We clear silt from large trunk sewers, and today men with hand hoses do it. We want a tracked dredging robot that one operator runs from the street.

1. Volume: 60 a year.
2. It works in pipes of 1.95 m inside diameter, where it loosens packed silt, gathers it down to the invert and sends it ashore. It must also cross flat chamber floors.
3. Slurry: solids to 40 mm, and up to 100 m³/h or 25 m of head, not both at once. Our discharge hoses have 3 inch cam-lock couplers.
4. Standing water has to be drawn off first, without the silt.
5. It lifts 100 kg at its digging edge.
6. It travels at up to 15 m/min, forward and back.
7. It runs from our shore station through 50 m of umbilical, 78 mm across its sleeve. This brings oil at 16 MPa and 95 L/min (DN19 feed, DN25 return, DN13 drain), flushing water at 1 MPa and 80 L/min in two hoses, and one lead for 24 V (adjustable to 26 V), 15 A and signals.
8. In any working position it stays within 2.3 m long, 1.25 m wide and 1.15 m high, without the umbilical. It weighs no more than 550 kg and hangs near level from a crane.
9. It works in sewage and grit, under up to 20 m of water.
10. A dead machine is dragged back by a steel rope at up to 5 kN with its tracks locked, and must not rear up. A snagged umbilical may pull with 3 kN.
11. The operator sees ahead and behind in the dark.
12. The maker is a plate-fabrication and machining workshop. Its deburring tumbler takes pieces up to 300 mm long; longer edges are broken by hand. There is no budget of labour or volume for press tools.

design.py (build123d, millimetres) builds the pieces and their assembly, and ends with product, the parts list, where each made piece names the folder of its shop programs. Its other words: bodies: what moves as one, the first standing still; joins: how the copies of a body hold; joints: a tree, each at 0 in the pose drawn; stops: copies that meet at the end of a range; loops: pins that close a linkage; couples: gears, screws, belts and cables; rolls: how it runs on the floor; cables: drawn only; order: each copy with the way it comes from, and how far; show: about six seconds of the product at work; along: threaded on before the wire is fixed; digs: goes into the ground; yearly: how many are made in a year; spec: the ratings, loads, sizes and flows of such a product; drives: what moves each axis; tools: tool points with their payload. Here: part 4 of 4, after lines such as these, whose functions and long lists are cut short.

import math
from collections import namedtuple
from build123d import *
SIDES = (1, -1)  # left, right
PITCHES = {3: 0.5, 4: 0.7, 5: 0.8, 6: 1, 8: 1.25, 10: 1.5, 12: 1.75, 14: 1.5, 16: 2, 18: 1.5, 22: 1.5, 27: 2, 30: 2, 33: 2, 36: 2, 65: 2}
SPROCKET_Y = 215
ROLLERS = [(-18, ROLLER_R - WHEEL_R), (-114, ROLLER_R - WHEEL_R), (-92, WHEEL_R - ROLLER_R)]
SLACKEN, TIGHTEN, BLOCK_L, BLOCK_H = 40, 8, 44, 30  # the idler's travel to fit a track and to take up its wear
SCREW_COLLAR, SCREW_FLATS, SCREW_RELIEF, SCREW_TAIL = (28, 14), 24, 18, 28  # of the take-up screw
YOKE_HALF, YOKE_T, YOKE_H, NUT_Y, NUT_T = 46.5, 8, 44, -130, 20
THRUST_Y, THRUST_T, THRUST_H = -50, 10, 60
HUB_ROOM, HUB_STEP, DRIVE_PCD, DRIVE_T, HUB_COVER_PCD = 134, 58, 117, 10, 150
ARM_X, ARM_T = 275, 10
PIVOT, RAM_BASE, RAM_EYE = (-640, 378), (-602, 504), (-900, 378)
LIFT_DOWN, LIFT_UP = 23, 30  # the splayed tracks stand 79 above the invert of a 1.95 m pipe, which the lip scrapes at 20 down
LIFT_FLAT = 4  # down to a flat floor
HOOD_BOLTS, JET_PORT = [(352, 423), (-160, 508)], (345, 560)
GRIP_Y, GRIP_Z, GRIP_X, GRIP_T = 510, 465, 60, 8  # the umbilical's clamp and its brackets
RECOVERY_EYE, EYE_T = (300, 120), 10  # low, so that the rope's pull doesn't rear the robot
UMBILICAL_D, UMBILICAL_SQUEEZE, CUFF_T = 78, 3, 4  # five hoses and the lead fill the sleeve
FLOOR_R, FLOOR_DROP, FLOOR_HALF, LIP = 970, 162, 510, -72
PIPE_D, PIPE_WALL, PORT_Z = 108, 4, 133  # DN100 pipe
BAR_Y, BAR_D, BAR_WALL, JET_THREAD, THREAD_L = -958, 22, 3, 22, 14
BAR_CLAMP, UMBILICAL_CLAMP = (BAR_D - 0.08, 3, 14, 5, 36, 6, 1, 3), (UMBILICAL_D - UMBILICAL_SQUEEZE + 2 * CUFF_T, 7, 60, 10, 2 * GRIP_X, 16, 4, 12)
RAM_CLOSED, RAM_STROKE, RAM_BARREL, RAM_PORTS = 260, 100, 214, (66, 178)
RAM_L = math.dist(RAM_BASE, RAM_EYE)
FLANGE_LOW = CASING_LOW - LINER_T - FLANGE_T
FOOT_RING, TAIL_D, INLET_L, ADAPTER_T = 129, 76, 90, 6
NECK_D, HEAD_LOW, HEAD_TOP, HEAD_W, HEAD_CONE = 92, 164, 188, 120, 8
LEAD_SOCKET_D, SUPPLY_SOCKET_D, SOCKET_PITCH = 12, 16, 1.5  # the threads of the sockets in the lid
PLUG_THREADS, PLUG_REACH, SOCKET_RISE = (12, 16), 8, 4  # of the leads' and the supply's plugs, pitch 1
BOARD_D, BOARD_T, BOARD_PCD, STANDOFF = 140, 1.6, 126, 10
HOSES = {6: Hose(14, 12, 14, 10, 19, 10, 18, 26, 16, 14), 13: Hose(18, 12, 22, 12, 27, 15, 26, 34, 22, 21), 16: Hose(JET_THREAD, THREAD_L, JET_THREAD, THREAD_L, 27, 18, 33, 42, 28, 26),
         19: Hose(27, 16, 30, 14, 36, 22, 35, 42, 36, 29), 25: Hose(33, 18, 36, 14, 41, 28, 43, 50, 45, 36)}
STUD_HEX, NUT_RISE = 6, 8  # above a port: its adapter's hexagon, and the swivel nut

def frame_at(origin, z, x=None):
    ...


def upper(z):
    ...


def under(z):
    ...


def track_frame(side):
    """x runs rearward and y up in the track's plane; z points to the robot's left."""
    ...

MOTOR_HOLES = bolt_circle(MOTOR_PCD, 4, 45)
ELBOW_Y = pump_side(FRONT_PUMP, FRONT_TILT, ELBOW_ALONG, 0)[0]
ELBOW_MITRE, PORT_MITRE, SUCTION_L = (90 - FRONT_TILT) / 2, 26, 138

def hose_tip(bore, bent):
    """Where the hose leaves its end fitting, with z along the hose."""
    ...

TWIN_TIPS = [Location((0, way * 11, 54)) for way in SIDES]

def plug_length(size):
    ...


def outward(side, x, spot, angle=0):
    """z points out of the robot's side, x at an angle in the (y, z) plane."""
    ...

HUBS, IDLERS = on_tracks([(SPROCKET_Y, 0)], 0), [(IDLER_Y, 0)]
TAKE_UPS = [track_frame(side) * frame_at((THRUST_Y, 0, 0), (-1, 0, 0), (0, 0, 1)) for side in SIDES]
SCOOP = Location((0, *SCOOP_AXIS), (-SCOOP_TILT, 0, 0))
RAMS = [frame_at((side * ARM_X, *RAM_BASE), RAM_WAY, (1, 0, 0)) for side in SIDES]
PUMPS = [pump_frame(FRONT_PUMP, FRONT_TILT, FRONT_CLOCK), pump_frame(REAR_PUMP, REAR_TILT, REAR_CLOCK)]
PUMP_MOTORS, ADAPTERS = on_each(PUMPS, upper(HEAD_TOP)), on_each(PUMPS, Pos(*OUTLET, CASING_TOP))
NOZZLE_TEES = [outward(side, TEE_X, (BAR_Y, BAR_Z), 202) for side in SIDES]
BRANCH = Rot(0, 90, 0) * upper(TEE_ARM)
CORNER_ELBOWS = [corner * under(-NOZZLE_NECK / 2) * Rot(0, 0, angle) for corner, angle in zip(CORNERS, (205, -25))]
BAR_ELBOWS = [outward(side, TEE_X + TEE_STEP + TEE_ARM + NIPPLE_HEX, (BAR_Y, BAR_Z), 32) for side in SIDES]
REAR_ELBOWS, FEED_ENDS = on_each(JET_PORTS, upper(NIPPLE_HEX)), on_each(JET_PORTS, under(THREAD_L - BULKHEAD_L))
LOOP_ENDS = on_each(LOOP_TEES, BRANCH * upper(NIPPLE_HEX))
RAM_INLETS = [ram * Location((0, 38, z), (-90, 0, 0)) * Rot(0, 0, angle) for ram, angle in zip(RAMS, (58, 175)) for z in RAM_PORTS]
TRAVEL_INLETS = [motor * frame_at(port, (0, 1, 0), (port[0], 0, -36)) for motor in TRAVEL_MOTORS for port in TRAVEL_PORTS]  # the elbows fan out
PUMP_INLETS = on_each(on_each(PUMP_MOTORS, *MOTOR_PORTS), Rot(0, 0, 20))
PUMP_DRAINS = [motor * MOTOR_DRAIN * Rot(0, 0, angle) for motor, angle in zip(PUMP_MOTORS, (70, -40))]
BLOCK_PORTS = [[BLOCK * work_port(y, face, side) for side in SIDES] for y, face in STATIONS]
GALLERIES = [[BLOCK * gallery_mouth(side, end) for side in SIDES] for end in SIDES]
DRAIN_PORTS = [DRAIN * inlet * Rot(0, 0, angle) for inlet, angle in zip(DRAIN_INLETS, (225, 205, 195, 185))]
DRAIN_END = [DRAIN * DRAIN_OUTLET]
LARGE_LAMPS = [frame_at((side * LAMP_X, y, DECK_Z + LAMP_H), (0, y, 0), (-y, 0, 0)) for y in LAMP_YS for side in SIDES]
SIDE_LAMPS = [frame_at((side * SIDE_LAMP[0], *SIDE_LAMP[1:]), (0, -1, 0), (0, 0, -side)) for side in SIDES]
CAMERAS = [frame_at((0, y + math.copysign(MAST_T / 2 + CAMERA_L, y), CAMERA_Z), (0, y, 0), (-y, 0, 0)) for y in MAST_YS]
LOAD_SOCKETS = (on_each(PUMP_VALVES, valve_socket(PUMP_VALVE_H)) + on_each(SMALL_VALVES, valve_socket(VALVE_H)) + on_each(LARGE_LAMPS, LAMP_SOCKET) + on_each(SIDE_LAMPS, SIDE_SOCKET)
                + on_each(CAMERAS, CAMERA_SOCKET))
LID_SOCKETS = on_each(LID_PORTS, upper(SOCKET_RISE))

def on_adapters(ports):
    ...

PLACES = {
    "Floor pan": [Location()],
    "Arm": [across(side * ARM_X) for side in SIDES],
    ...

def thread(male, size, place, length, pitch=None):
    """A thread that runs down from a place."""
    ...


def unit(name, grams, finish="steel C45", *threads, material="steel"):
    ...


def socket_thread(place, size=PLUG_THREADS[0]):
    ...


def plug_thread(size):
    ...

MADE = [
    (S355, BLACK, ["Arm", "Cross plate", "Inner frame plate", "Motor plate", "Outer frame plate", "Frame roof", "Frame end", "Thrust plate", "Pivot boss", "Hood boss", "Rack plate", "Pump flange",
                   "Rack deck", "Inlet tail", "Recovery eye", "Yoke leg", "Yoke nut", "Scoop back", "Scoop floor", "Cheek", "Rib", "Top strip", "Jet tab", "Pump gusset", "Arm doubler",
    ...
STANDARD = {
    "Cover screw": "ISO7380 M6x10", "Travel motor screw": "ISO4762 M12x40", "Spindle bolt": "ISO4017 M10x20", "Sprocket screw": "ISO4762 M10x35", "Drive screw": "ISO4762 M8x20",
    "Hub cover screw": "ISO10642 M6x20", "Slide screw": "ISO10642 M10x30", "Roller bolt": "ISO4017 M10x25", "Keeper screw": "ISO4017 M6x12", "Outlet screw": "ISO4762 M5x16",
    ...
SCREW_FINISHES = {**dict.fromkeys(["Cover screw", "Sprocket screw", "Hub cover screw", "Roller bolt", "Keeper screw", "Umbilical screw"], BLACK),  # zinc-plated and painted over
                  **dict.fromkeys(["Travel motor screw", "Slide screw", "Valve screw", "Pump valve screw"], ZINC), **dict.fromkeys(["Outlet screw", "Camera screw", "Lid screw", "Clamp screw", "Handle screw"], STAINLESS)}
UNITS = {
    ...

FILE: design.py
    "Lead plug": unit("submersible moulded plug M12, four poles, keyed", 12, "black plastic", plug_thread(PLUG_THREADS[0]), material="TPU"),
    "Supply socket": unit("submersible bulkhead socket for the 24 V 15 A supply, RS-485 and video, keyed, M16 x 1.5", 45, "brass C360", thread(True, SUPPLY_SOCKET_D, upper(0), 8, SOCKET_PITCH),
                          socket_thread(upper(SOCKET_RISE), PLUG_THREADS[1]), material="brass"),
    "Supply plug": unit("submersible moulded plug M16 for the 24 V 15 A supply, RS-485 and video, keyed", 25, "black plastic", plug_thread(PLUG_THREADS[1]), material="TPU"),
    "Standoff": unit("hexagon standoff M3 x 10, male and female", 2, "brass C360", thread(True, 3, upper(0), 5), thread(False, 3, upper(STANDOFF), 6), material="brass"),
}
PIECES = {
    **{name: {"folder": name.lower().replace(" ", "_").replace("-", "_"), "material": material, "finish": finish} for material, finish, names in MADE for name in names},
    **{name: {"bought": standard, **({"finish": SCREW_FINISHES[name]} if name in SCREW_FINISHES else {})} for name, standard in STANDARD.items()},
    **UNITS,
}
for name in STANDARD:
    if name.endswith("O-ring"):
        PIECES[name]["material"] = "rubber NBR"
PIECES["Spindle"]["threads"] = [thread(True, 65, upper(HUB_STEP - 2), 14)]
PIECES["Take-up screw"]["threads"] = [thread(True, 16, under(SCREW_RELIEF), THRUST_Y - NUT_Y + TIGHTEN + 2 - SCREW_RELIEF), thread(True, 16, under(-SCREW_TAIL), SCREW_TAIL - 6)]
PIECES["Yoke nut"]["threads"] = [thread(False, 16, upper(NUT_T / 2), NUT_T)]
PIECES["Arm"]["threads"] = [thread(False, JET_THREAD, Pos(*JET_PORT, ARM_T / 2), ARM_T)]


def every(*names):
    return [f"{name}-{k + 1}" for name in names for k in range(len(PLACES[name]))]


def share(k, *names, of=2):
    """The copies that belong to the k-th side, pump or roller."""
    return [copy for name in names for n in [len(PLACES[name]) // of] for copy in every(name)[k * n:(k + 1) * n]]


def some(name, *numbers):
    return [f"{name}-{n}" for n in numbers]


def place_of(copy):
    name, _, number = copy.rpartition("-")
    return PLACES[name][int(number) - 1]


def at_ports(ports, *names):
    """The copies of these pieces that stand on these ports."""
    places = [port.position for port in ports + on_adapters(ports)]
    return [copy for copy in every(*names) if any((place_of(copy).position - place).length < 0.01 for place in places)]


def adapters(ports):
    return at_ports(ports, "Small adapter", "Pump adapter", "Feed adapter", "Return adapter", "Twin hose end")


def hose_ends(ports):
    return at_ports(ports, "Small elbow", "Small hose end", "Pump elbow", "Pump hose end", "Feed hose end", "Return hose end")


def direction(place, way=(0, 0, 1)):
    return [round(v, 6) for v in (place * Pos(*way)).position - place.position]


# Bodies and joints

NAMES, PUMP_NAMES = ("left", "right"), ("front", "rear")
PUMP_FIXED = ["Pump casing", "Bearing housing", "Suction liner", "Pump outer ring", "Top outer ring", "Shaft seal case", "Housing O-ring", "Liner O-ring", "Outlet O-ring",
              "Foot O-ring", "Motor O-ring", "Bearing shim", "Outlet adapter", "Outlet screw", "Housing bolt", "Foot bolt", "Pump handle", "Handle screw", "Pump motor", "Pump motor bolt", "Pump flange"]
PIN_SET = ["Pivot pin", "Grease nipple", "Keeper", "Keeper screw"]
PUMP_MOTOR_PORTS = [PUMP_INLETS[2 * k:2 * k + 2] + [PUMP_DRAINS[k]] for k in range(2)]
BODIES = {
    "chassis": every("Floor pan"),
    "scoop": every("Scoop back", "Scoop floor", "Cheek", "Rib", "Rib rung", "Top strip", "Jet tab", "Pump gusset", "Suction pipe", "Suction riser", "Spray pipe", "Pipe clamp", "Clamp cap",
                   "Clamp screw", "Tee", "Nipple", "Fan nozzle") + some("Jet hose end", 1, 2) + some("Jet elbow", 1, 2, 3, 4) + share(0, *PUMP_FIXED)
    + adapters(PUMP_MOTOR_PORTS[0]) + hose_ends(PUMP_MOTOR_PORTS[0]) + [copy for n in (0, 1, 3, 4) for copy in share(n, *PIN_SET, of=6)],
}
JOINTS, COUPLES, LOOPS, STOPS = [], [], [], []


def joint(name, kind, on, place, body, **more):
    BODIES[name] = BODIES.get(name, []) + body
    JOINTS.append({"name": name, "type": kind, "on": on, "moves": name, "at": list(place.position), "axis": direction(place), **more})


joint("scoop", "hinge", "chassis", outward(-1, 0, PIVOT), [], range=[-LIFT_DOWN, LIFT_UP], holds_by=share(0, "Ram rod", "Ram barrel"))  # the load check locks the rams
for k, (side, name) in enumerate(zip(SIDES, NAMES)):
    track, wheel_axis = every("Track")[k], lambda point: track_frame(side) * Pos(*point)
    joint(f"{name} sprocket", "hinge", "chassis", wheel_axis((SPROCKET_Y, 0)), share(k, "Hub", "Sprocket", "Sprocket screw", "Drive flange", "Drive screw", "Hub cover", "Hub O-ring",
                                                                                  "Hub cover screw", "Oil plug", "Taper cup", "Face seal ring", "Travel motor shaft"))
    joint(f"{name} take-up screw", "hinge", "chassis", TAKE_UPS[k], share(k, "Take-up screw"), range=[360 * end / PITCHES[16] for end in (-TIGHTEN, SLACKEN)],
          after={f"{name} lock nut": 180}, holds_by=share(k, "Take-up nut", "Thrust plate"))
    joint(f"{name} lock nut", "screw", f"{name} take-up screw", PLACES["Take-up nut"][k], share(k, "Take-up nut"), pitch=PITCHES[16], comes_out=True,
          range=[0, 360 * (SCREW_TAIL - THRUST_T) / PITCHES[16]])
    joint(f"{name} yoke", "slide", "chassis", wheel_axis(IDLERS[0]) * Rot(0, 90, 0), share(k, "Yoke leg", "Yoke nut", "Slide block", "Slide screw", "Idler axle", "Idler inner ring", "Idler spacer"),
          range=[-TIGHTEN, SLACKEN], after={f"{name} lock nut": 180})
    joint(f"{name} idler", "hinge", f"{name} yoke", wheel_axis(IDLERS[0]), share(k, "Idler", "Idler outer ring", "Idler seal"))
    for n, roller in enumerate(ROLLERS):
        joint(f"{name} roller {n + 1}", "hinge", "chassis", wheel_axis(roller), share(3 * k + n, "Roller", "Roller outer ring", "Roller seal", of=6))
    ports = RAM_INLETS[2 * k:2 * k + 2]
    joint(f"{name} barrel", "hinge", "chassis", outward(-1, -side * ARM_X, RAM_BASE), share(k, "Ram barrel") + adapters(ports) + hose_ends(ports) + share(3 * k + 2, *PIN_SET, of=6),
          range=[-18, 25])
    joint(f"{name} ram", "slide", f"{name} barrel", RAMS[k], share(k, "Ram rod"), range=[RAM_CLOSED - RAM_L, RAM_CLOSED + RAM_STROKE - RAM_L])
    LOOPS.append({"between": [f"{name} ram", "scoop"], "at": [side * ARM_X, *RAM_EYE], "axis": [1, 0, 0]})
    COUPLES += [{"follows": f"{name} roller {n + 1}", "drive": f"{name} sprocket", "between": [roller, *share(k, "Sprocket")], "belt": track} for n, roller in enumerate(share(k, "Roller"))]
    COUPLES += [{"follows": f"{name} idler", "drive": f"{name} sprocket", "between": share(k, "Idler", "Sprocket"), "belt": track},
                {"follows": f"{name} yoke", "drive": f"{name} take-up screw", "ratio": PITCHES[16] / 360, "between": share(k, "Yoke nut", "Take-up screw")}]
    STOPS += [{"joint": f"{name} yoke", "at": end, "between": [f"Slide block-{2 * k + 1}", f"Outer frame plate-{k + 1}"]} for end in (-TIGHTEN, SLACKEN)]
for k, (name, on) in enumerate(zip(PUMP_NAMES, ("scoop", "chassis"))):
    joint(f"{name} impeller", "hinge", on, PUMPS[k], share(k, "Impeller", "Pump shaft", "Pump inner ring", "Top inner ring", "Shaft seal sleeve", "Key", "Impeller washer", "Impeller nut",
                                                           "Pump motor shaft"))


def joined(how, these, those):
    return [[a, b, how] for a in these for b in those]


def paired(how, these, those):
    return [[a, b, how] for a, b in zip(these, those, strict=True)]


# All welds are MAG: fillets, and a butt weld from both sides at each motor plate; 309L wire at the stainless clamps.
JOINS = [
    *joined("weld", every("Floor pan"), every("Arm", "Cross plate", "Long web", "Rack plate", "Umbilical collar", "Grip bracket", "Recovery eye")),
    *joined("weld", every("Cross plate"), every("Inner frame plate", "Arm", "Long web")),
    *joined("weld", every("Recovery eye"), some("Cross plate", 2)),
    *joined("weld", every("Grip bracket"), every("Rack deck", "Umbilical saddle")),
    *joined("weld", every("Rack plate", "Inlet tail"), some("Pump flange", 2)),
    *joined("weld", every("Rack deck"), every("Floor pan", "Arm", "Rack plate")),
    *paired("weld", some("Rack plate", 2), some("Arm", 2)),
    *joined("weld", every("Scoop back"), every("Scoop floor", "Cheek", "Rib", "Top strip", "Pump gusset", "Suction pipe") + some("Pipe clamp", 1, 2)),
    *joined("weld", every("Scoop floor"), every("Cheek")),
    *joined("weld", every("Suction riser"), every("Suction pipe") + some("Pump flange", 1)),
    *joined("weld", every("Pump gusset"), some("Pump flange", 1)),
    *paired("weld", every("Jet tab"), every("Cheek")),
    *paired("weld", every("Jet tab"), some("Pipe clamp", 3, 4)),
    *[row for half in ("Pipe clamp", "Clamp cap") for row in paired("clamp", every(half), 2 * every("Spray pipe") + some("Fan nozzle", 3, 4))],
    *joined("clamp", every("Umbilical saddle", "Umbilical cap"), every("Umbilical cuff")),
    *joined("weld", every("Hood"), every("Hood tail", "Mast leg", "Shelf gusset", "Deck lug")),
    *joined("weld", every("Mast leg"), every("Mast side")),
    *joined("weld", every("Shelf"), every("Shelf gusset") + some("Mast leg", 1)),
    *paired("press", every("Bush"), every("Pivot boss")),
]
for k in range(2):
    JOINS += [
        *joined("weld", share(k, "Arm"), share(k, "Pivot boss", "Hood boss", "Arm doubler")),
        *joined("weld", share(k, "Arm doubler"), share(k, "Pivot boss")),
        *joined("weld", share(k, "Rib rung"), share(k, "Rib")),
        *joined("weld", share(k, "Frame rib"), share(k, "Inner frame plate", "Motor plate")),
        *joined("weld", share(k, "Inner frame plate", "Outer frame plate"), share(k, "Frame roof", "Thrust plate")),
        *joined("weld", share(k, "Thrust plate"), share(k, "Frame roof")),
        *joined("weld", share(k, "Frame end"), share(k, "Motor plate", "Outer frame plate", "Frame roof")),
        *joined("weld", share(k, "Motor plate"), share(k, "Inner frame plate")),
        *joined("weld", share(k, "Yoke nut"), share(k, "Yoke leg")),
        *joined("weld", share(k, "Mast side"), share(k, "Wide lug", "Small lug")),
        *joined("press", share(k, "Hub"), share(k, "Taper cup", "Face seal ring")),
        *joined("press", share(k, "Spindle"), share(k, "Face seal seat")),
        *joined("press", share(k, "Idler"), share(k, "Idler outer ring", "Idler seal")),
        *joined("press", share(k, "Idler axle"), share(k, "Idler inner ring")),
        *joined("glue", share(k, "Idler axle"), share(k, "Idler spacer")),  # retaining compound, which seals the seat
        *joined("press", share(k, "Bearing housing"), share(k, "Shaft seal case")),
        *joined("press", share(k, "Pump shaft"), share(k, "Pump inner ring", "Top inner ring", "Shaft seal sleeve")),
    ]
for n in range(6):
    for how, host, guests in (("press", "Roller", ["Roller outer ring", "Roller seal"]), ("press", "Roller axle", ["Roller inner ring"]), ("glue", "Roller axle", ["Roller spacer"])):
        JOINS += joined(how, share(n, host, of=6), share(n, *guests, of=6))


# Order of assembly


def bring(names, way, travel):
    return [{"put": names, "from": list(way), "travel": travel}]


def fit(names, travel, way=(0, 0, 1)):
    """Each copy comes in along its own z, or another way of its own; those that come the same way share a step."""
    ways = {}
    for copy in names:
        ways.setdefault(tuple(direction(place_of(copy), way)), []).append(copy)
    return [step for along, together in ways.items() for step in bring(together, along, travel)]


def whole(names, travel, way=(0, 0, 1)):
    """The parts of one bought unit, in one step."""
    return bring(names, direction(place_of(names[0]), way), travel)


def first(names):
    return [{"put": names}]


def aside(name, *steps):
    return [{"group": name, "steps": [step for several in steps for step in several]}]


def hose_steps(ports):
    """The adapters are screwed in first; the swivel nuts then go on without turning hose or elbow."""
    return fit(adapters(ports), 22) + fit(hose_ends(ports), 18)


def lowered(names, travel):
    """Each copy comes down into the pan, and then in along its own z."""
    return [{"put": [copy], "path": [direction(place_of(copy), (0, 0, travel)), [0, 0, 220]]} for copy in names]


def wheel_steps(name, kind, n, count):
    rings = zip(share(n, f"{kind} inner ring", of=count), share(n, f"{kind} outer ring", of=count))
    return aside(name, first(share(n, kind, of=count)), fit(share(n, f"{kind} axle", of=count), 110), *[whole(list(pair), 30) for pair in rings],
                 fit(share(n, f"{kind} spacer", of=count), 20), fit(share(n, f"{kind} seal", of=count), 20))


def frame_steps(k):
    out, name = direction(HUBS[k]), f"{NAMES[k]} frame"
    return aside(name, first(share(k, "Inner frame plate")), *[bring(share(k, web), out, 120) for web in ("Motor plate", "Thrust plate", "Frame roof", "Frame end", "Outer frame plate")],
                 bring(share(k, "Frame rib"), direction(HUBS[k], (0, 0, -1)), 30))


def running_gear_steps(k):
    name = NAMES[k]
    steps = fit(share(k, "Take-up screw"), 60) + [{"put": share(k, "Take-up nut"), "path": [[0, SCREW_TAIL - THRUST_T + 2, 0], direction(track_frame(SIDES[k]), (0, -150, 0))]}]
    steps += aside(f"{name} yoke", first(share(k, "Yoke nut")), *[bring([leg], direction(HUBS[k], (0, 0, way)), 30) for leg, way in zip(share(k, "Yoke leg"), SIDES)])
    steps += bring([f"@{name} yoke"], (0, -1, 0), 340) + wheel_steps(f"{name} idler", "Idler", k, 2) + bring([f"@{name} idler"], (0, -1, 0), 260)
    steps += fit(share(k, "Slide block"), 30) + fit(share(k, "Slide screw"), 40)
    for n, (_, height) in enumerate(ROLLERS):
        way_in = [direction(track_frame(SIDES[k]), (0, -70, 0))] if height < 0 else [[0, 87, 0], direction(HUBS[k], (0, 0, 130))]
        steps += wheel_steps(f"{name} roller {n + 1}", "Roller", 3 * k + n, 6) + [{"put": [f"@{name} roller {n + 1}"], "path": way_in}]
        steps += fit(share(3 * k + n, "Roller bolt", of=6), 35)
    steps += fit(share(k, "Spindle"), 30) + fit(share(k, "Spindle bolt"), 30)
    # Both cups and the seal's cassette are pressed into the hub at the bench, where it lies on the anvil; the lock nut then draws it home on the spindle
    steps += aside(f"{name} hub", first(share(k, "Hub")), whole(share(2 * k, "Taper cone", "Taper cup", of=4), 50, (0, 0, -1)),
                   whole(share(k, "Face seal seat", "Face seal ring"), 30, (0, 0, -1)), whole(share(2 * k + 1, "Taper cone", "Taper cup", of=4), 90, (0, 0, -1)))
    steps += bring([f"@{name} hub"], direction(HUBS[k]), 100)
    steps += fit(share(k, "Lock nut"), 60) + fit(share(k, "Sprocket"), 110) + fit(share(k, "Sprocket screw"), 90)
    steps += fit(share(k, "Spindle O-ring"), 20, (0, 0, -1)) + whole(share(k, "Travel motor", "Travel motor shaft"), 75, (0, 0, -1)) + fit(share(k, "Travel motor screw"), 42)
    steps += fit(share(k, "Drive flange"), 140) + fit(share(k, "Drive screw"), 50)
    steps += aside(f"{name} hub cover", first(share(k, "Hub cover")), fit(share(k, "Hub O-ring"), 15, (0, 0, -1))) + bring([f"@{name} hub cover"], direction(HUBS[k]), 30)
    for piece in ("Hub cover screw", "Oil plug"):
        steps += fit(share(k, piece), 30)
    steps += bring(share(k, "Side cover", "Take-up cover"), direction(HUBS[k]), 30) + fit(share(k, "Cover screw"), 20)
    return steps + hose_steps(TRAVEL_INLETS[3 * k:3 * k + 3]) + [{"put": share(k, "Track"), "in_place": "wound"}]  # endless, levered over the slackened idler


def pump_steps(k):
    name, up, down = PUMP_NAMES[k], direction(PUMPS[k]), (0, 0, -1)
    handles = [[{"put": share(n, "Pump handle", of=4), "path": [direction(PUMPS[k], (0, 0, -HEAD_CONE)), direction(PUMPS[k], (side * 70, 0, 0))]}] + fit(share(n, "Handle screw", of=4), 40)
               for n, side in enumerate(SIDES, 2 * k)]
    motor_bolts = [{"put": [bolt], "path": [direction(PUMPS[k], (0, 0, 26)), direction(PUMPS[k], (math.copysign(70, x), 0, 0))]} for bolt, (x, _) in zip(share(k, "Pump motor bolt"), MOTOR_HOLES)]
    return (aside(f"{name} shaft", first(share(k, "Pump shaft")), whole(share(k, "Pump inner ring", "Pump outer ring"), 140, down), whole(share(k, "Top inner ring", "Top outer ring"), 30))
            + aside(f"{name} outlet", first(share(k, "Outlet adapter")), fit(share(k, "Outlet O-ring"), 15, down))
            + aside(f"{name} pump", first(share(k, "Bearing housing")), *handles, bring([f"@{name} shaft"], up, 220), fit(share(k, "Bearing shim"), 30),
                    fit(share(k, "Motor O-ring"), 15), whole(share(k, "Pump motor", "Pump motor shaft"), 60), motor_bolts, whole(share(k, "Shaft seal case", "Shaft seal sleeve"), 120, down),
                    fit(share(k, "Key"), 15), fit(share(k, "Housing O-ring"), 80, down), fit(share(k, "Impeller"), 70, down), fit(share(k, "Impeller washer"), 30),
                    fit(share(k, "Impeller nut"), 30), fit(share(k, "Pump casing"), 90, down), fit(share(k, "Housing bolt"), 25), bring([f"@{name} outlet"], up, 25),
                    fit(share(k, "Outlet screw"), 60), hose_steps(PUMP_MOTOR_PORTS[k]))
            + aside(f"{name} liner", first(share(k, "Suction liner")), fit(share(k, "Liner O-ring"), 30), fit(share(k, "Foot O-ring"), 15, down))
            + bring([f"@{name} liner"], up, 50) + bring([f"@{name} pump"], up, 50) + fit(share(k, "Foot bolt"), 35))


def pin_steps(n):
    return [step for piece, travel, way in (("Pivot pin", 60, (0, 0, 1)), ("Keeper", 15, (1, 0, 0)), ("Keeper screw", 20, (0, 0, 1)), ("Grease nipple", 15, (0, 0, 1)))
            for step in fit(share(n, piece, of=6), travel, way)]


ABOVE, BELOW, AHEAD, BEHIND, LEFT, RIGHT = (0, 0, 1), (0, 0, -1), (0, -1, 0), (0, 1, 0), (1, 0, 0), (-1, 0, 0)
MANIFOLD_PORTS, PLUGS, HOOD_LEADS = sum(BLOCK_PORTS, GALLERIES[0]), every("Lead plug"), len(LARGE_LAMPS + SIDE_LAMPS + CAMERAS)
ORDER = [
    *frame_steps(0), *frame_steps(1),
    *first(every("Floor pan")), *bring(every("Cross plate"), BELOW, 40), *bring(every("Long web", "Recovery eye"), BELOW, 280),
    *bring(["@left frame"], direction(HUBS[0]), 60), *bring(["@right frame"], direction(HUBS[1]), 60),
    *bring(some("Arm", 1), LEFT, 40), *bring(some("Arm", 2), RIGHT, 40), *bring(some("Arm doubler", 1), RIGHT, 30), *bring(some("Arm doubler", 2), LEFT, 30), *fit(every("Pivot boss", "Hood boss"), 40),
    *bring(every("Umbilical collar", "Rack plate", "Grip bracket"), BEHIND, 60), *bring(every("Umbilical saddle", "Rack deck"), ABOVE, 60),
    *fit(some("Pump flange", 2), 30), *fit(every("Inlet tail"), 110), *fit(every("Bush"), 40), *fit(every("Floor grommet"), 20), *fit(every("Collar grommet"), 40),
    *bring(every("Ballast"), BELOW, 130), *fit(every("Ballast bolt"), 25),
    *aside("pot lid", first(every("Pot lid")), fit(every("Pot O-ring"), 15, BELOW), fit(every("Lead socket", "Supply socket"), 20)),
    *aside("pot", first(every("Pot")), fit(every("Standoff"), 60), fit(every("Driver board"), 50), fit(every("Board screw"), 50), bring(["@pot lid"], ABOVE, 30),
           fit(every("Lid screw"), 30)),
    *bring(["@pot"], ABOVE, 220), *fit(every("Pot bolt"), 25),
    *aside("valve block", first(every("Manifold")), fit(every("Gallery plug"), 20), fit(adapters(MANIFOLD_PORTS), 22), fit(every("Load check", "Cross-port relief"), 30),
           fit(every("Pump valve", "Lift valve", "Track valve"), 30), fit(every("Valve screw", "Pump valve screw"), 110)),
    *bring(["@valve block"], ABOVE, 220), *fit(every("Manifold bolt"), 25), *bring(every("Drain block"), ABOVE, 220), *fit(every("Drain block bolt"), 25),
    *fit(adapters(DRAIN_END), 22), *lowered(hose_ends(GALLERIES[0] + DRAIN_END), 18), *lowered(hose_ends(sum(BLOCK_PORTS, [])), 85),
    *hose_steps(DRAIN_PORTS), *fit(every("Supply plug") + PLUGS[:-HOOD_LEADS], 12),
    *running_gear_steps(0), *running_gear_steps(1),
    *aside("scoop", first(every("Scoop floor")), fit(every("Scoop back"), 60), bring(some("Cheek", 1), (1, 0, 1), 40), bring(some("Cheek", 2), (-1, 0, 1), 40),
           bring(every("Suction pipe"), BEHIND, 80), fit(every("Suction riser"), 60), fit(some("Pump flange", 1), 30),
           bring(some("Pump gusset", 1), LEFT, 40), bring(some("Pump gusset", 2), RIGHT, 40), bring(every("Rib"), BEHIND, 40), bring(every("Rib rung"), ABOVE, 70), bring(every("Top strip"), ABOVE, 40),
           fit(every("Jet tab"), 30, LEFT), bring(every("Pipe clamp"), ABOVE, 40), bring(every("Spray pipe"), ABOVE, 30), fit(some("Tee", 1, 2), 30), fit(some("Nipple", 1, 2), 30),
           fit(some("Tee", 3, 4), 30), fit(some("Nipple", 3, 4, 5, 6), 30), fit(some("Fan nozzle", 1, 2), 40), bring(some("Fan nozzle", 3, 4), ABOVE, 30),
           bring(every("Clamp cap"), ABOVE, 30), fit(every("Clamp screw"), 15), fit(some("Jet elbow", 1, 2, 3, 4) + some("Jet hose end", 1, 2), 30)),
    *bring(["@scoop"], (0, -1, -0.5), 120), *pin_steps(0), *pin_steps(3),
    *[step for k in range(2) for step in bring(share(k, "Ram barrel", "Ram rod"), direction(RAMS[k], BEHIND), 70) + pin_steps(3 * k + 1) + pin_steps(3 * k + 2)],
    *hose_steps(RAM_INLETS), *pump_steps(0), *pump_steps(1),
    *aside("hood", first(every("Hood")), fit(every("Hood tail"), 30), bring(every("Mast leg", "Deck lug"), ABOVE, 40), bring(every("Shelf gusset"), ABOVE, 40),
           bring(every("Shelf"), AHEAD, 40), bring(some("Mast side", 1), LEFT, 40), bring(some("Mast side", 2), RIGHT, 40), fit(every("Wide lug", "Small lug"), 30, BEHIND),
           fit(every("Cable grommet"), 20), *[whole(share(n, "Large lamp", "Large lenses", "Large LED plate", of=4), 30, BEHIND) for n in range(4)], fit(every("Lamp bolt"), 20),
           *[whole(share(k, "Camera", "Camera lenses", "Camera LED plate"), 30) for k in range(2)], fit(every("Camera screw"), 18), fit(every("Camera nut"), 15)),
    *bring(["@hood"], ABOVE, 300), *[step for k in range(2) for step in whole(share(k, "Side lamp", "Side lamp lenses", "Side lamp LED plate"), 30, BEHIND)], *fit(every("Hood bolt"), 25),
    *fit(PLUGS[-HOOD_LEADS:], 12), *fit(every("Bulkhead nipple"), 40), *fit(some("Jet elbow", 5, 6), 30),
    *[{"put": [end], "path": [[-side * 20, 0, 0], [0, 80, 0]]} for end, side in zip(some("Jet hose end", 3, 4), SIDES)],
    *bring(every("Umbilical cuff"), ABOVE, 60), *bring(every("Umbilical cap"), ABOVE, 60), *fit(every("Umbilical screw"), 25),
]


# Hoses and cables. The shore station's cabinet (controller, oil pump, reel) is left out.
# Oil, 16 MPa, 95 L/min, VG 46: DN19 feed - manifold - one valve each for front pump, rear pump, rams, left and right travel motor - DN25 return.
#   A pump takes 79 L/min at 2,400 r/min, the tracks 12 and the rams 4. The controller runs one pump at a time.
#   With pump and tracks at work, 50 m of feed lose 0.95 MPa and the return 0.3, and a pump's valve and hoses 1.1: 13.6 MPa are left at a pump's motor, and more at a track's.
#   All four motors have a case drain: drain block - DN13 line, 4 L/min, 0.2 MPa over 50 m.
# Slurry: scoop - front pump - cam-lock outlet, where the crew couples the hose to the shore.
#   The rear pump draws the standing water off first, through its own inlet and a hose on its own outlet.
# Jet water, 1 MPa, 80 L/min: umbilical - rear corners - both ends of the spray pipe - four fan nozzles.
# +24 V, 15 A, from the shore station through its emergency stop, which centres all valves: umbilical - supply plug - board terminal J1 - fuse F1.
#   The umbilical's lead has two supply cores of 4 mm2; the shore station is set to 26 V to make up for their drop.
#   Every branch has a self-resetting fuse and a header of its own, and every lead a keyed plug at both ends; a crushed lead drops only its own load.
#   Valve coils, 1.2 A each, four at once at most: fuses F2 to F9, switches Q1 to Q8, headers J3 to J10, one lead a valve.
#   Six lamps, 2 A together: fuses F10 to F15, switch Q9, headers J11 to J16. Two cameras, 0.4 A: fuses F16 and F17, headers J17 and J18; their video passes through the pot to the umbilical.
#   Each lead holds the feed and the return core of its load; a valve with two coils has four cores, a camera a video pair as well.
# +5 V, 0.04 A, from regulator U1: controller U2 and RS-485 link U3, terminal J2.


def run(diameter, finish, start, *way):
    """A hose or cable. Its ends are (body, place), z pointing out of the fitting; points between are (x, y, z) on the chassis, or (body, x, y, z)."""
    rows = [(row[0], row[1].position, Vector(direction(row[1]))) if len(row) == 2 else (row[0] if len(row) == 4 else "chassis", Vector(row[-3:]), None) for row in (start, *way)]
    through = []
    for k, (body, point, heading) in enumerate(rows):
        legs = [(b[1] - a[1]).normalized() for a, b in zip(rows[max(k - 1, 0):k + 1], rows[max(k, 1):k + 2])]
        heading = sum(legs, Vector()) if heading is None else heading * (-1 if k else 1)
        through.append([body, [round(v, 2) for v in point], [round(v, 3) for v in heading.normalized()]])
    return {"d": diameter, "finish": finish, "through": through}


def tip(place, bore, bent=False, body="chassis"):
    return body, place * hose_tip(bore, bent)


def oil(port, bore, bent=False, body="chassis"):
    """A hose's end at a port, beyond its adapter and swivel end."""
    return tip(port * upper(NUT_RISE), bore, bent, body)


def hose(bore, start, *way):
    return run(HOSES[bore].outside, RUBBER, start, *way)


def plugged(socket, size=PLUG_THREADS[0]):
    return "chassis", socket * upper(plug_length(size))


def lead(socket, load, *way):
    """From a socket of the pot to one of the loads."""
    return run(6, "black rubber", plugged(LID_SOCKETS[socket]), *way, plugged(LOAD_SOCKETS[load]))


def sleeve(x, z, way=AHEAD):
    """A line's place in the mouth of the umbilical's sleeve, just ahead of the clamp."""
    return "chassis", frame_at((x, GRIP_Y - UMBILICAL_CLAMP[2] / 2 - 4, GRIP_Z + z), way, LEFT)


RUBBER = "#3a3836 rubber"
RAM_TIPS = [oil(port, 6, True, f"{NAMES[k // 2]} barrel") for k, port in enumerate(RAM_INLETS)]
LIFT_TAILS = [[("chassis", port * tail) for tail in TWIN_TIPS] for port in BLOCK_PORTS[2]]
TRAVEL_TIPS, DRAIN_TIPS = ([oil(port, 6, True) for port in ports] for ports in (TRAVEL_INLETS, DRAIN_PORTS))
CABLES = [
    # The sleeved umbilical, and the six lines that leave it. They run on inside the sleeve
    run(UMBILICAL_D, "#4a5240 fabric", sleeve(0, 0, BEHIND), (0, 560, GRIP_Z), (24, 699, 463), (63, 797, 434), (176, 1027, 259), (125, 1152, 136), (-25, 1218, 52), (-274, 1186, 42),
        (-650, 800, 40), (-1150, 560, 40)),
    hose(19, oil(GALLERIES[0][0], 19), (20, 359, 437), sleeve(18, -15)),
    hose(25, oil(GALLERIES[0][1], 25), (-17, 338, 436), sleeve(-15, -13)),
    hose(13, oil(DRAIN_END[0], 13), (44, 263, 441), (4, 358, 480), sleeve(4, 27)),
    run(12, "black rubber", plugged(LID_SOCKETS[-1], PLUG_THREADS[1]), (-133, 223, 532), (-88, 241, 539), (-20, 305, 475), sleeve(3, 3)),
    hose(16, sleeve(22, 12), (37, 417, 493), (108, 364, 554), tip(FEED_ENDS[0], 16)),
    hose(16, sleeve(-18, 18), (-34, 416, 498), (-107, 362, 556), tip(FEED_ENDS[1], 16)),
    # Jet water; the corner nozzles have light textile hose
    hose(16, tip(REAR_ELBOWS[0], 16, True), (337, 76, 584), (331, -118, 658), (330, -230, 681), (331, -386, 670), (341, -485, 646), (378, -622, 593), tip(BAR_ELBOWS[0], 16, True, "scoop")),
    hose(16, tip(REAR_ELBOWS[1], 16, True), (-351, 80, 579), (-391, -77, 609), (-461, -290, 634), (-478, -505, 643), (-473, -640, 627), (-460, -735, 585),
         tip(BAR_ELBOWS[1], 16, True, "scoop")),
    *[run(22, RUBBER, tip(end, 16, False, "scoop"), *[("scoop", side * x, y, z) for x, y, z in ((337, -723, 475), (402, -676, 482), (476, -703, 468))], tip(elbow, 16, True, "scoop"))
      for end, elbow, side in zip(LOOP_ENDS, CORNER_ELBOWS, SIDES)],
    # Front pump and its drain
    hose(13, oil(BLOCK_PORTS[0][0], 13), (225, -155, 503), (260, -196, 569), (249, -295, 598), oil(PUMP_INLETS[0], 13, True, "scoop")),
    hose(13, oil(BLOCK_PORTS[0][1], 13), (-188, -165, 487), (-202, -155, 559), (-151, -138, 614), (122, -140, 590), oil(PUMP_INLETS[1], 13, True, "scoop")),

    hose(6, oil(PUMP_DRAINS[0], 6, True, "scoop"), (162, -310, 439), (170, -202, 524), (180, -61, 620), (144, 58, 507), (156, 97, 480), DRAIN_TIPS[0]),
    # Rams
    hose(6, LIFT_TAILS[0][1], (183, -71, 460), (238, -173, 490), (248, -389, 577), (319, -545, 595), RAM_TIPS[0]),
    hose(6, LIFT_TAILS[0][0], (200, -59, 486), (204, -149, 547), (112, -236, 579), (-54, -357, 623), (-218, -510, 642), (-369, -571, 641), (-390, -617, 601), RAM_TIPS[2]),
    hose(6, LIFT_TAILS[1][0], (-213, -82, 438), (-196, -179, 446), (-47, -236, 498), (89, -293, 521), (252, -398, 546), (345, -630, 559), RAM_TIPS[1]),
    hose(6, LIFT_TAILS[1][1], (-205, -89, 459), (-244, -205, 497), (-182, -439, 575), (-258, -603, 563), (-361, -650, 594), (-389, -701, 562), RAM_TIPS[3]),
    # Travel motors and their drains
    hose(6, oil(BLOCK_PORTS[3][0], 6), (165, 42, 436), (180, 81, 385), (105, 119, 215), (123, 147, 178), TRAVEL_TIPS[0]),
    hose(6, oil(BLOCK_PORTS[3][1], 6), (-165, 41, 436), (-182, 88, 378), (-88, 170, 243), (10, 246, 163), (87, 270, 154), TRAVEL_TIPS[1]),
    hose(6, oil(BLOCK_PORTS[4][0], 6), (159, 82, 433), (169, 99, 378), (90, 129, 264), (-55, 145, 175), (-120, 159, 166), TRAVEL_TIPS[4]),
    hose(6, oil(BLOCK_PORTS[4][1], 6), (-156, 81, 436), (-170, 103, 385), (-66, 235, 220), (-101, 264, 177), TRAVEL_TIPS[3]),
    hose(6, TRAVEL_TIPS[2], (49, 190, 127), (30, 134, 155), (91, 83, 329), (135, 152, 447), DRAIN_TIPS[1]),
    hose(6, TRAVEL_TIPS[5], (-46, 186, 126), (-33, 123, 157), (-91, 75, 285), (-103, 101, 391), (-49, 150, 460), DRAIN_TIPS[2]),
    # Rear pump and its drain
    hose(13, oil(BLOCK_PORTS[1][0], 13), (219, -137, 517), (166, -220, 603), (-88, -297, 621), (-220, -314, 636), (-288, -277, 657), (-334, -169, 705), (-353, -6, 863), (-293, 123, 964),
         oil(PUMP_INLETS[2], 13)),
    hose(13, oil(BLOCK_PORTS[1][1], 13), (-162, -98, 461), (-199, -124, 479), (-264, -247, 565), (-309, -246, 620), (-333, -187, 663), (-259, 9, 696), (-235, 52, 733), (-227, 97, 860),
         oil(PUMP_INLETS[3], 13)),
    hose(6, oil(PUMP_DRAINS[1], 6, True), (-219, 619, 914), (-272, 610, 850), (-335, 410, 859), (-291, 208, 812), (-146, 71, 725), (-116, -43, 673), (-96, -289, 651), (-3, -294, 607),
         (111, -80, 619), (125, 37, 597), (90, 197, 529), (117, 250, 488), DRAIN_TIPS[3]),
    # Valves
    lead(6, 0, (-199, 99, 563), (-125, -137, 575)),
    lead(7, 1, (-196, 146, 541), (-125, -61, 574)),
    lead(8, 2, (-172, 132, 547), (-118, -3, 577)),
    lead(9, 3, (-153, 133, 546), (-117, 49, 577)),
    lead(10, 4, (-132, 129, 557), (-105, 88, 576)),
    # Lamps and cameras
    lead(0, 5, (-105, 211, 538), (-12, 37, 613), (26, -1, 645), (64, -17, 656), (183, -48, 649)),
    lead(1, 6, (-117, 216, 563), (-26, 57, 617), (-24, 9, 642), (-49, -15, 655), (-183, -47, 649)),
    lead(11, 7, (-106, 184, 533), (-17, 42, 618), (31, 17, 648), (77, 21, 656), (142, 63, 648)),
    lead(2, 8, (-149, 248, 545), (-127, 200, 586), (-11, 39, 630), (-35, 13, 653), (-146, 67, 648)),
    lead(4, 9, (-164, 132, 600), (137, -120, 607), (248, -284, 623), (326, -217, 639), (342, -155, 616), (345, -124, 571), (357, -121, 521)),
    lead(5, 10, (-225, 181, 568), (-223, -95, 609), (-218, -276, 619), (-265, -290, 634), (-310, -221, 640), (-333, -166, 612), (-362, -105, 545)),
    lead(3, 11, (-162, 199, 584), (-32, 30, 621), (29, -39, 666), (88, -98, 705), (104, -135, 724), (89, -181, 751)),
    lead(12, 12, (-157, 184, 561), (-47, 109, 595), (-1, 41, 624), (-11, 38, 663), (-54, 81, 696), (-104, 159, 727)),
]

product = {
    "name": "Tracked hydraulic sewer dredging robot",
    "yearly": 60,
    "pieces": PIECES,
    "bodies": BODIES,
    "joins": JOINS,
    "joints": JOINTS,
    "loops": LOOPS,
    "couples": COUPLES,
    "stops": STOPS,
    # The reliefs hold each peak to its rating. A ram is rated on its rod side and peaks on its piston side; its brake is the load check on the manifold
    "drives": [
        *[{"joint": f"{name} sprocket", "by": share(k, "Travel motor", "Travel motor shaft"), "rated": 540, "peak": 540, "speed": 106} for k, name in enumerate(NAMES)],
        *[{"joint": f"{name} ram", "by": share(k, "Ram barrel", "Ram rod"), "rated": 12000, "peak": 20000, "speed": 25, "brake": True} for k, name in enumerate(NAMES)],
        *[{"joint": f"{name} impeller", "by": share(k, "Pump motor", "Pump motor shaft"), "rated": 65, "peak": 65, "speed": 14400} for k, name in enumerate(PUMP_NAMES)],
    ],
    "tools": [{"on": "Scoop floor-1", "at": list((SCOOP * Pos(0, LIP, -FLOOR_DROP)).position), "payload_kg": 100}],
    "rolls": {"along": [0, -1, 0], "wheels": [[f"{name} sprocket", sprocket] for name, sprocket in zip(NAMES, every("Sprocket"))]},
    "digs": every("Scoop floor", "Scoop back"),
    "cables": CABLES,
    "order": ORDER,
    "show": [
        {"light": True, "seconds": 0.4},
        {"move": {"rear impeller": 1440}, "seconds": 0.8, "steady": True},
        {"move": {"scoop": -LIFT_FLAT}, "seconds": 0.6},
        {"move": {"roll": 600, "front impeller": 2160}, "seconds": 2.2, "steady": True},
        {"move": {"scoop": LIFT_UP}, "seconds": 1.3},
        {"move": {"roll": 0, "scoop": 0}, "seconds": 1.5},
    ],
    "spec": {
        "grams": 440000,
        "volts": 24,
        "ip": 68,
        # The rope's pull on locked tracks, a snagged umbilical's, 20 m of water outside the sealed rooms, 25 m of head in the pump, 16 MPa of oil
        "loads": [{"on": "Recovery eye-1", "newtons": 5000, "way": list(BEHIND), "at": [0, RECOVERY_EYE[0] + 13, RECOVERY_EYE[1]]}, {"on": "Umbilical saddle-1", "newtons": 3000, "way": list(BEHIND)},
                  {"in": "Hub cover-1", "bar": 2}, {"in": "Pot lid-1", "bar": 2}, {"in": "Pump casing-1", "bar": 2.5}, {"in": "Bearing housing-1", "bar": 2.5}, {"in": "Manifold-1", "bar": 160}],
        "flows": [
            {"of": "water", "bar": 2.5, "in": [0, ELBOW_Y - SUCTION_L + 40, PORT_Z], "out": list((ADAPTERS[0] * upper(40)).position), "bore": 40},
            {"of": "water", "bar": 2.5, "in": list((PUMPS[1] * upper(FLANGE_LOW - INLET_L + 10)).position), "out": list((ADAPTERS[1] * upper(40)).position), "bore": 40},
            {"of": "water", "bar": 10, "in": list((BAR_ELBOWS[0] * hose_tip(16, True) * upper(-5)).position), "out": list((NOZZLE_TEES[1] * BRANCH * upper(32)).position), "bore": 6},
        ],
    },
}
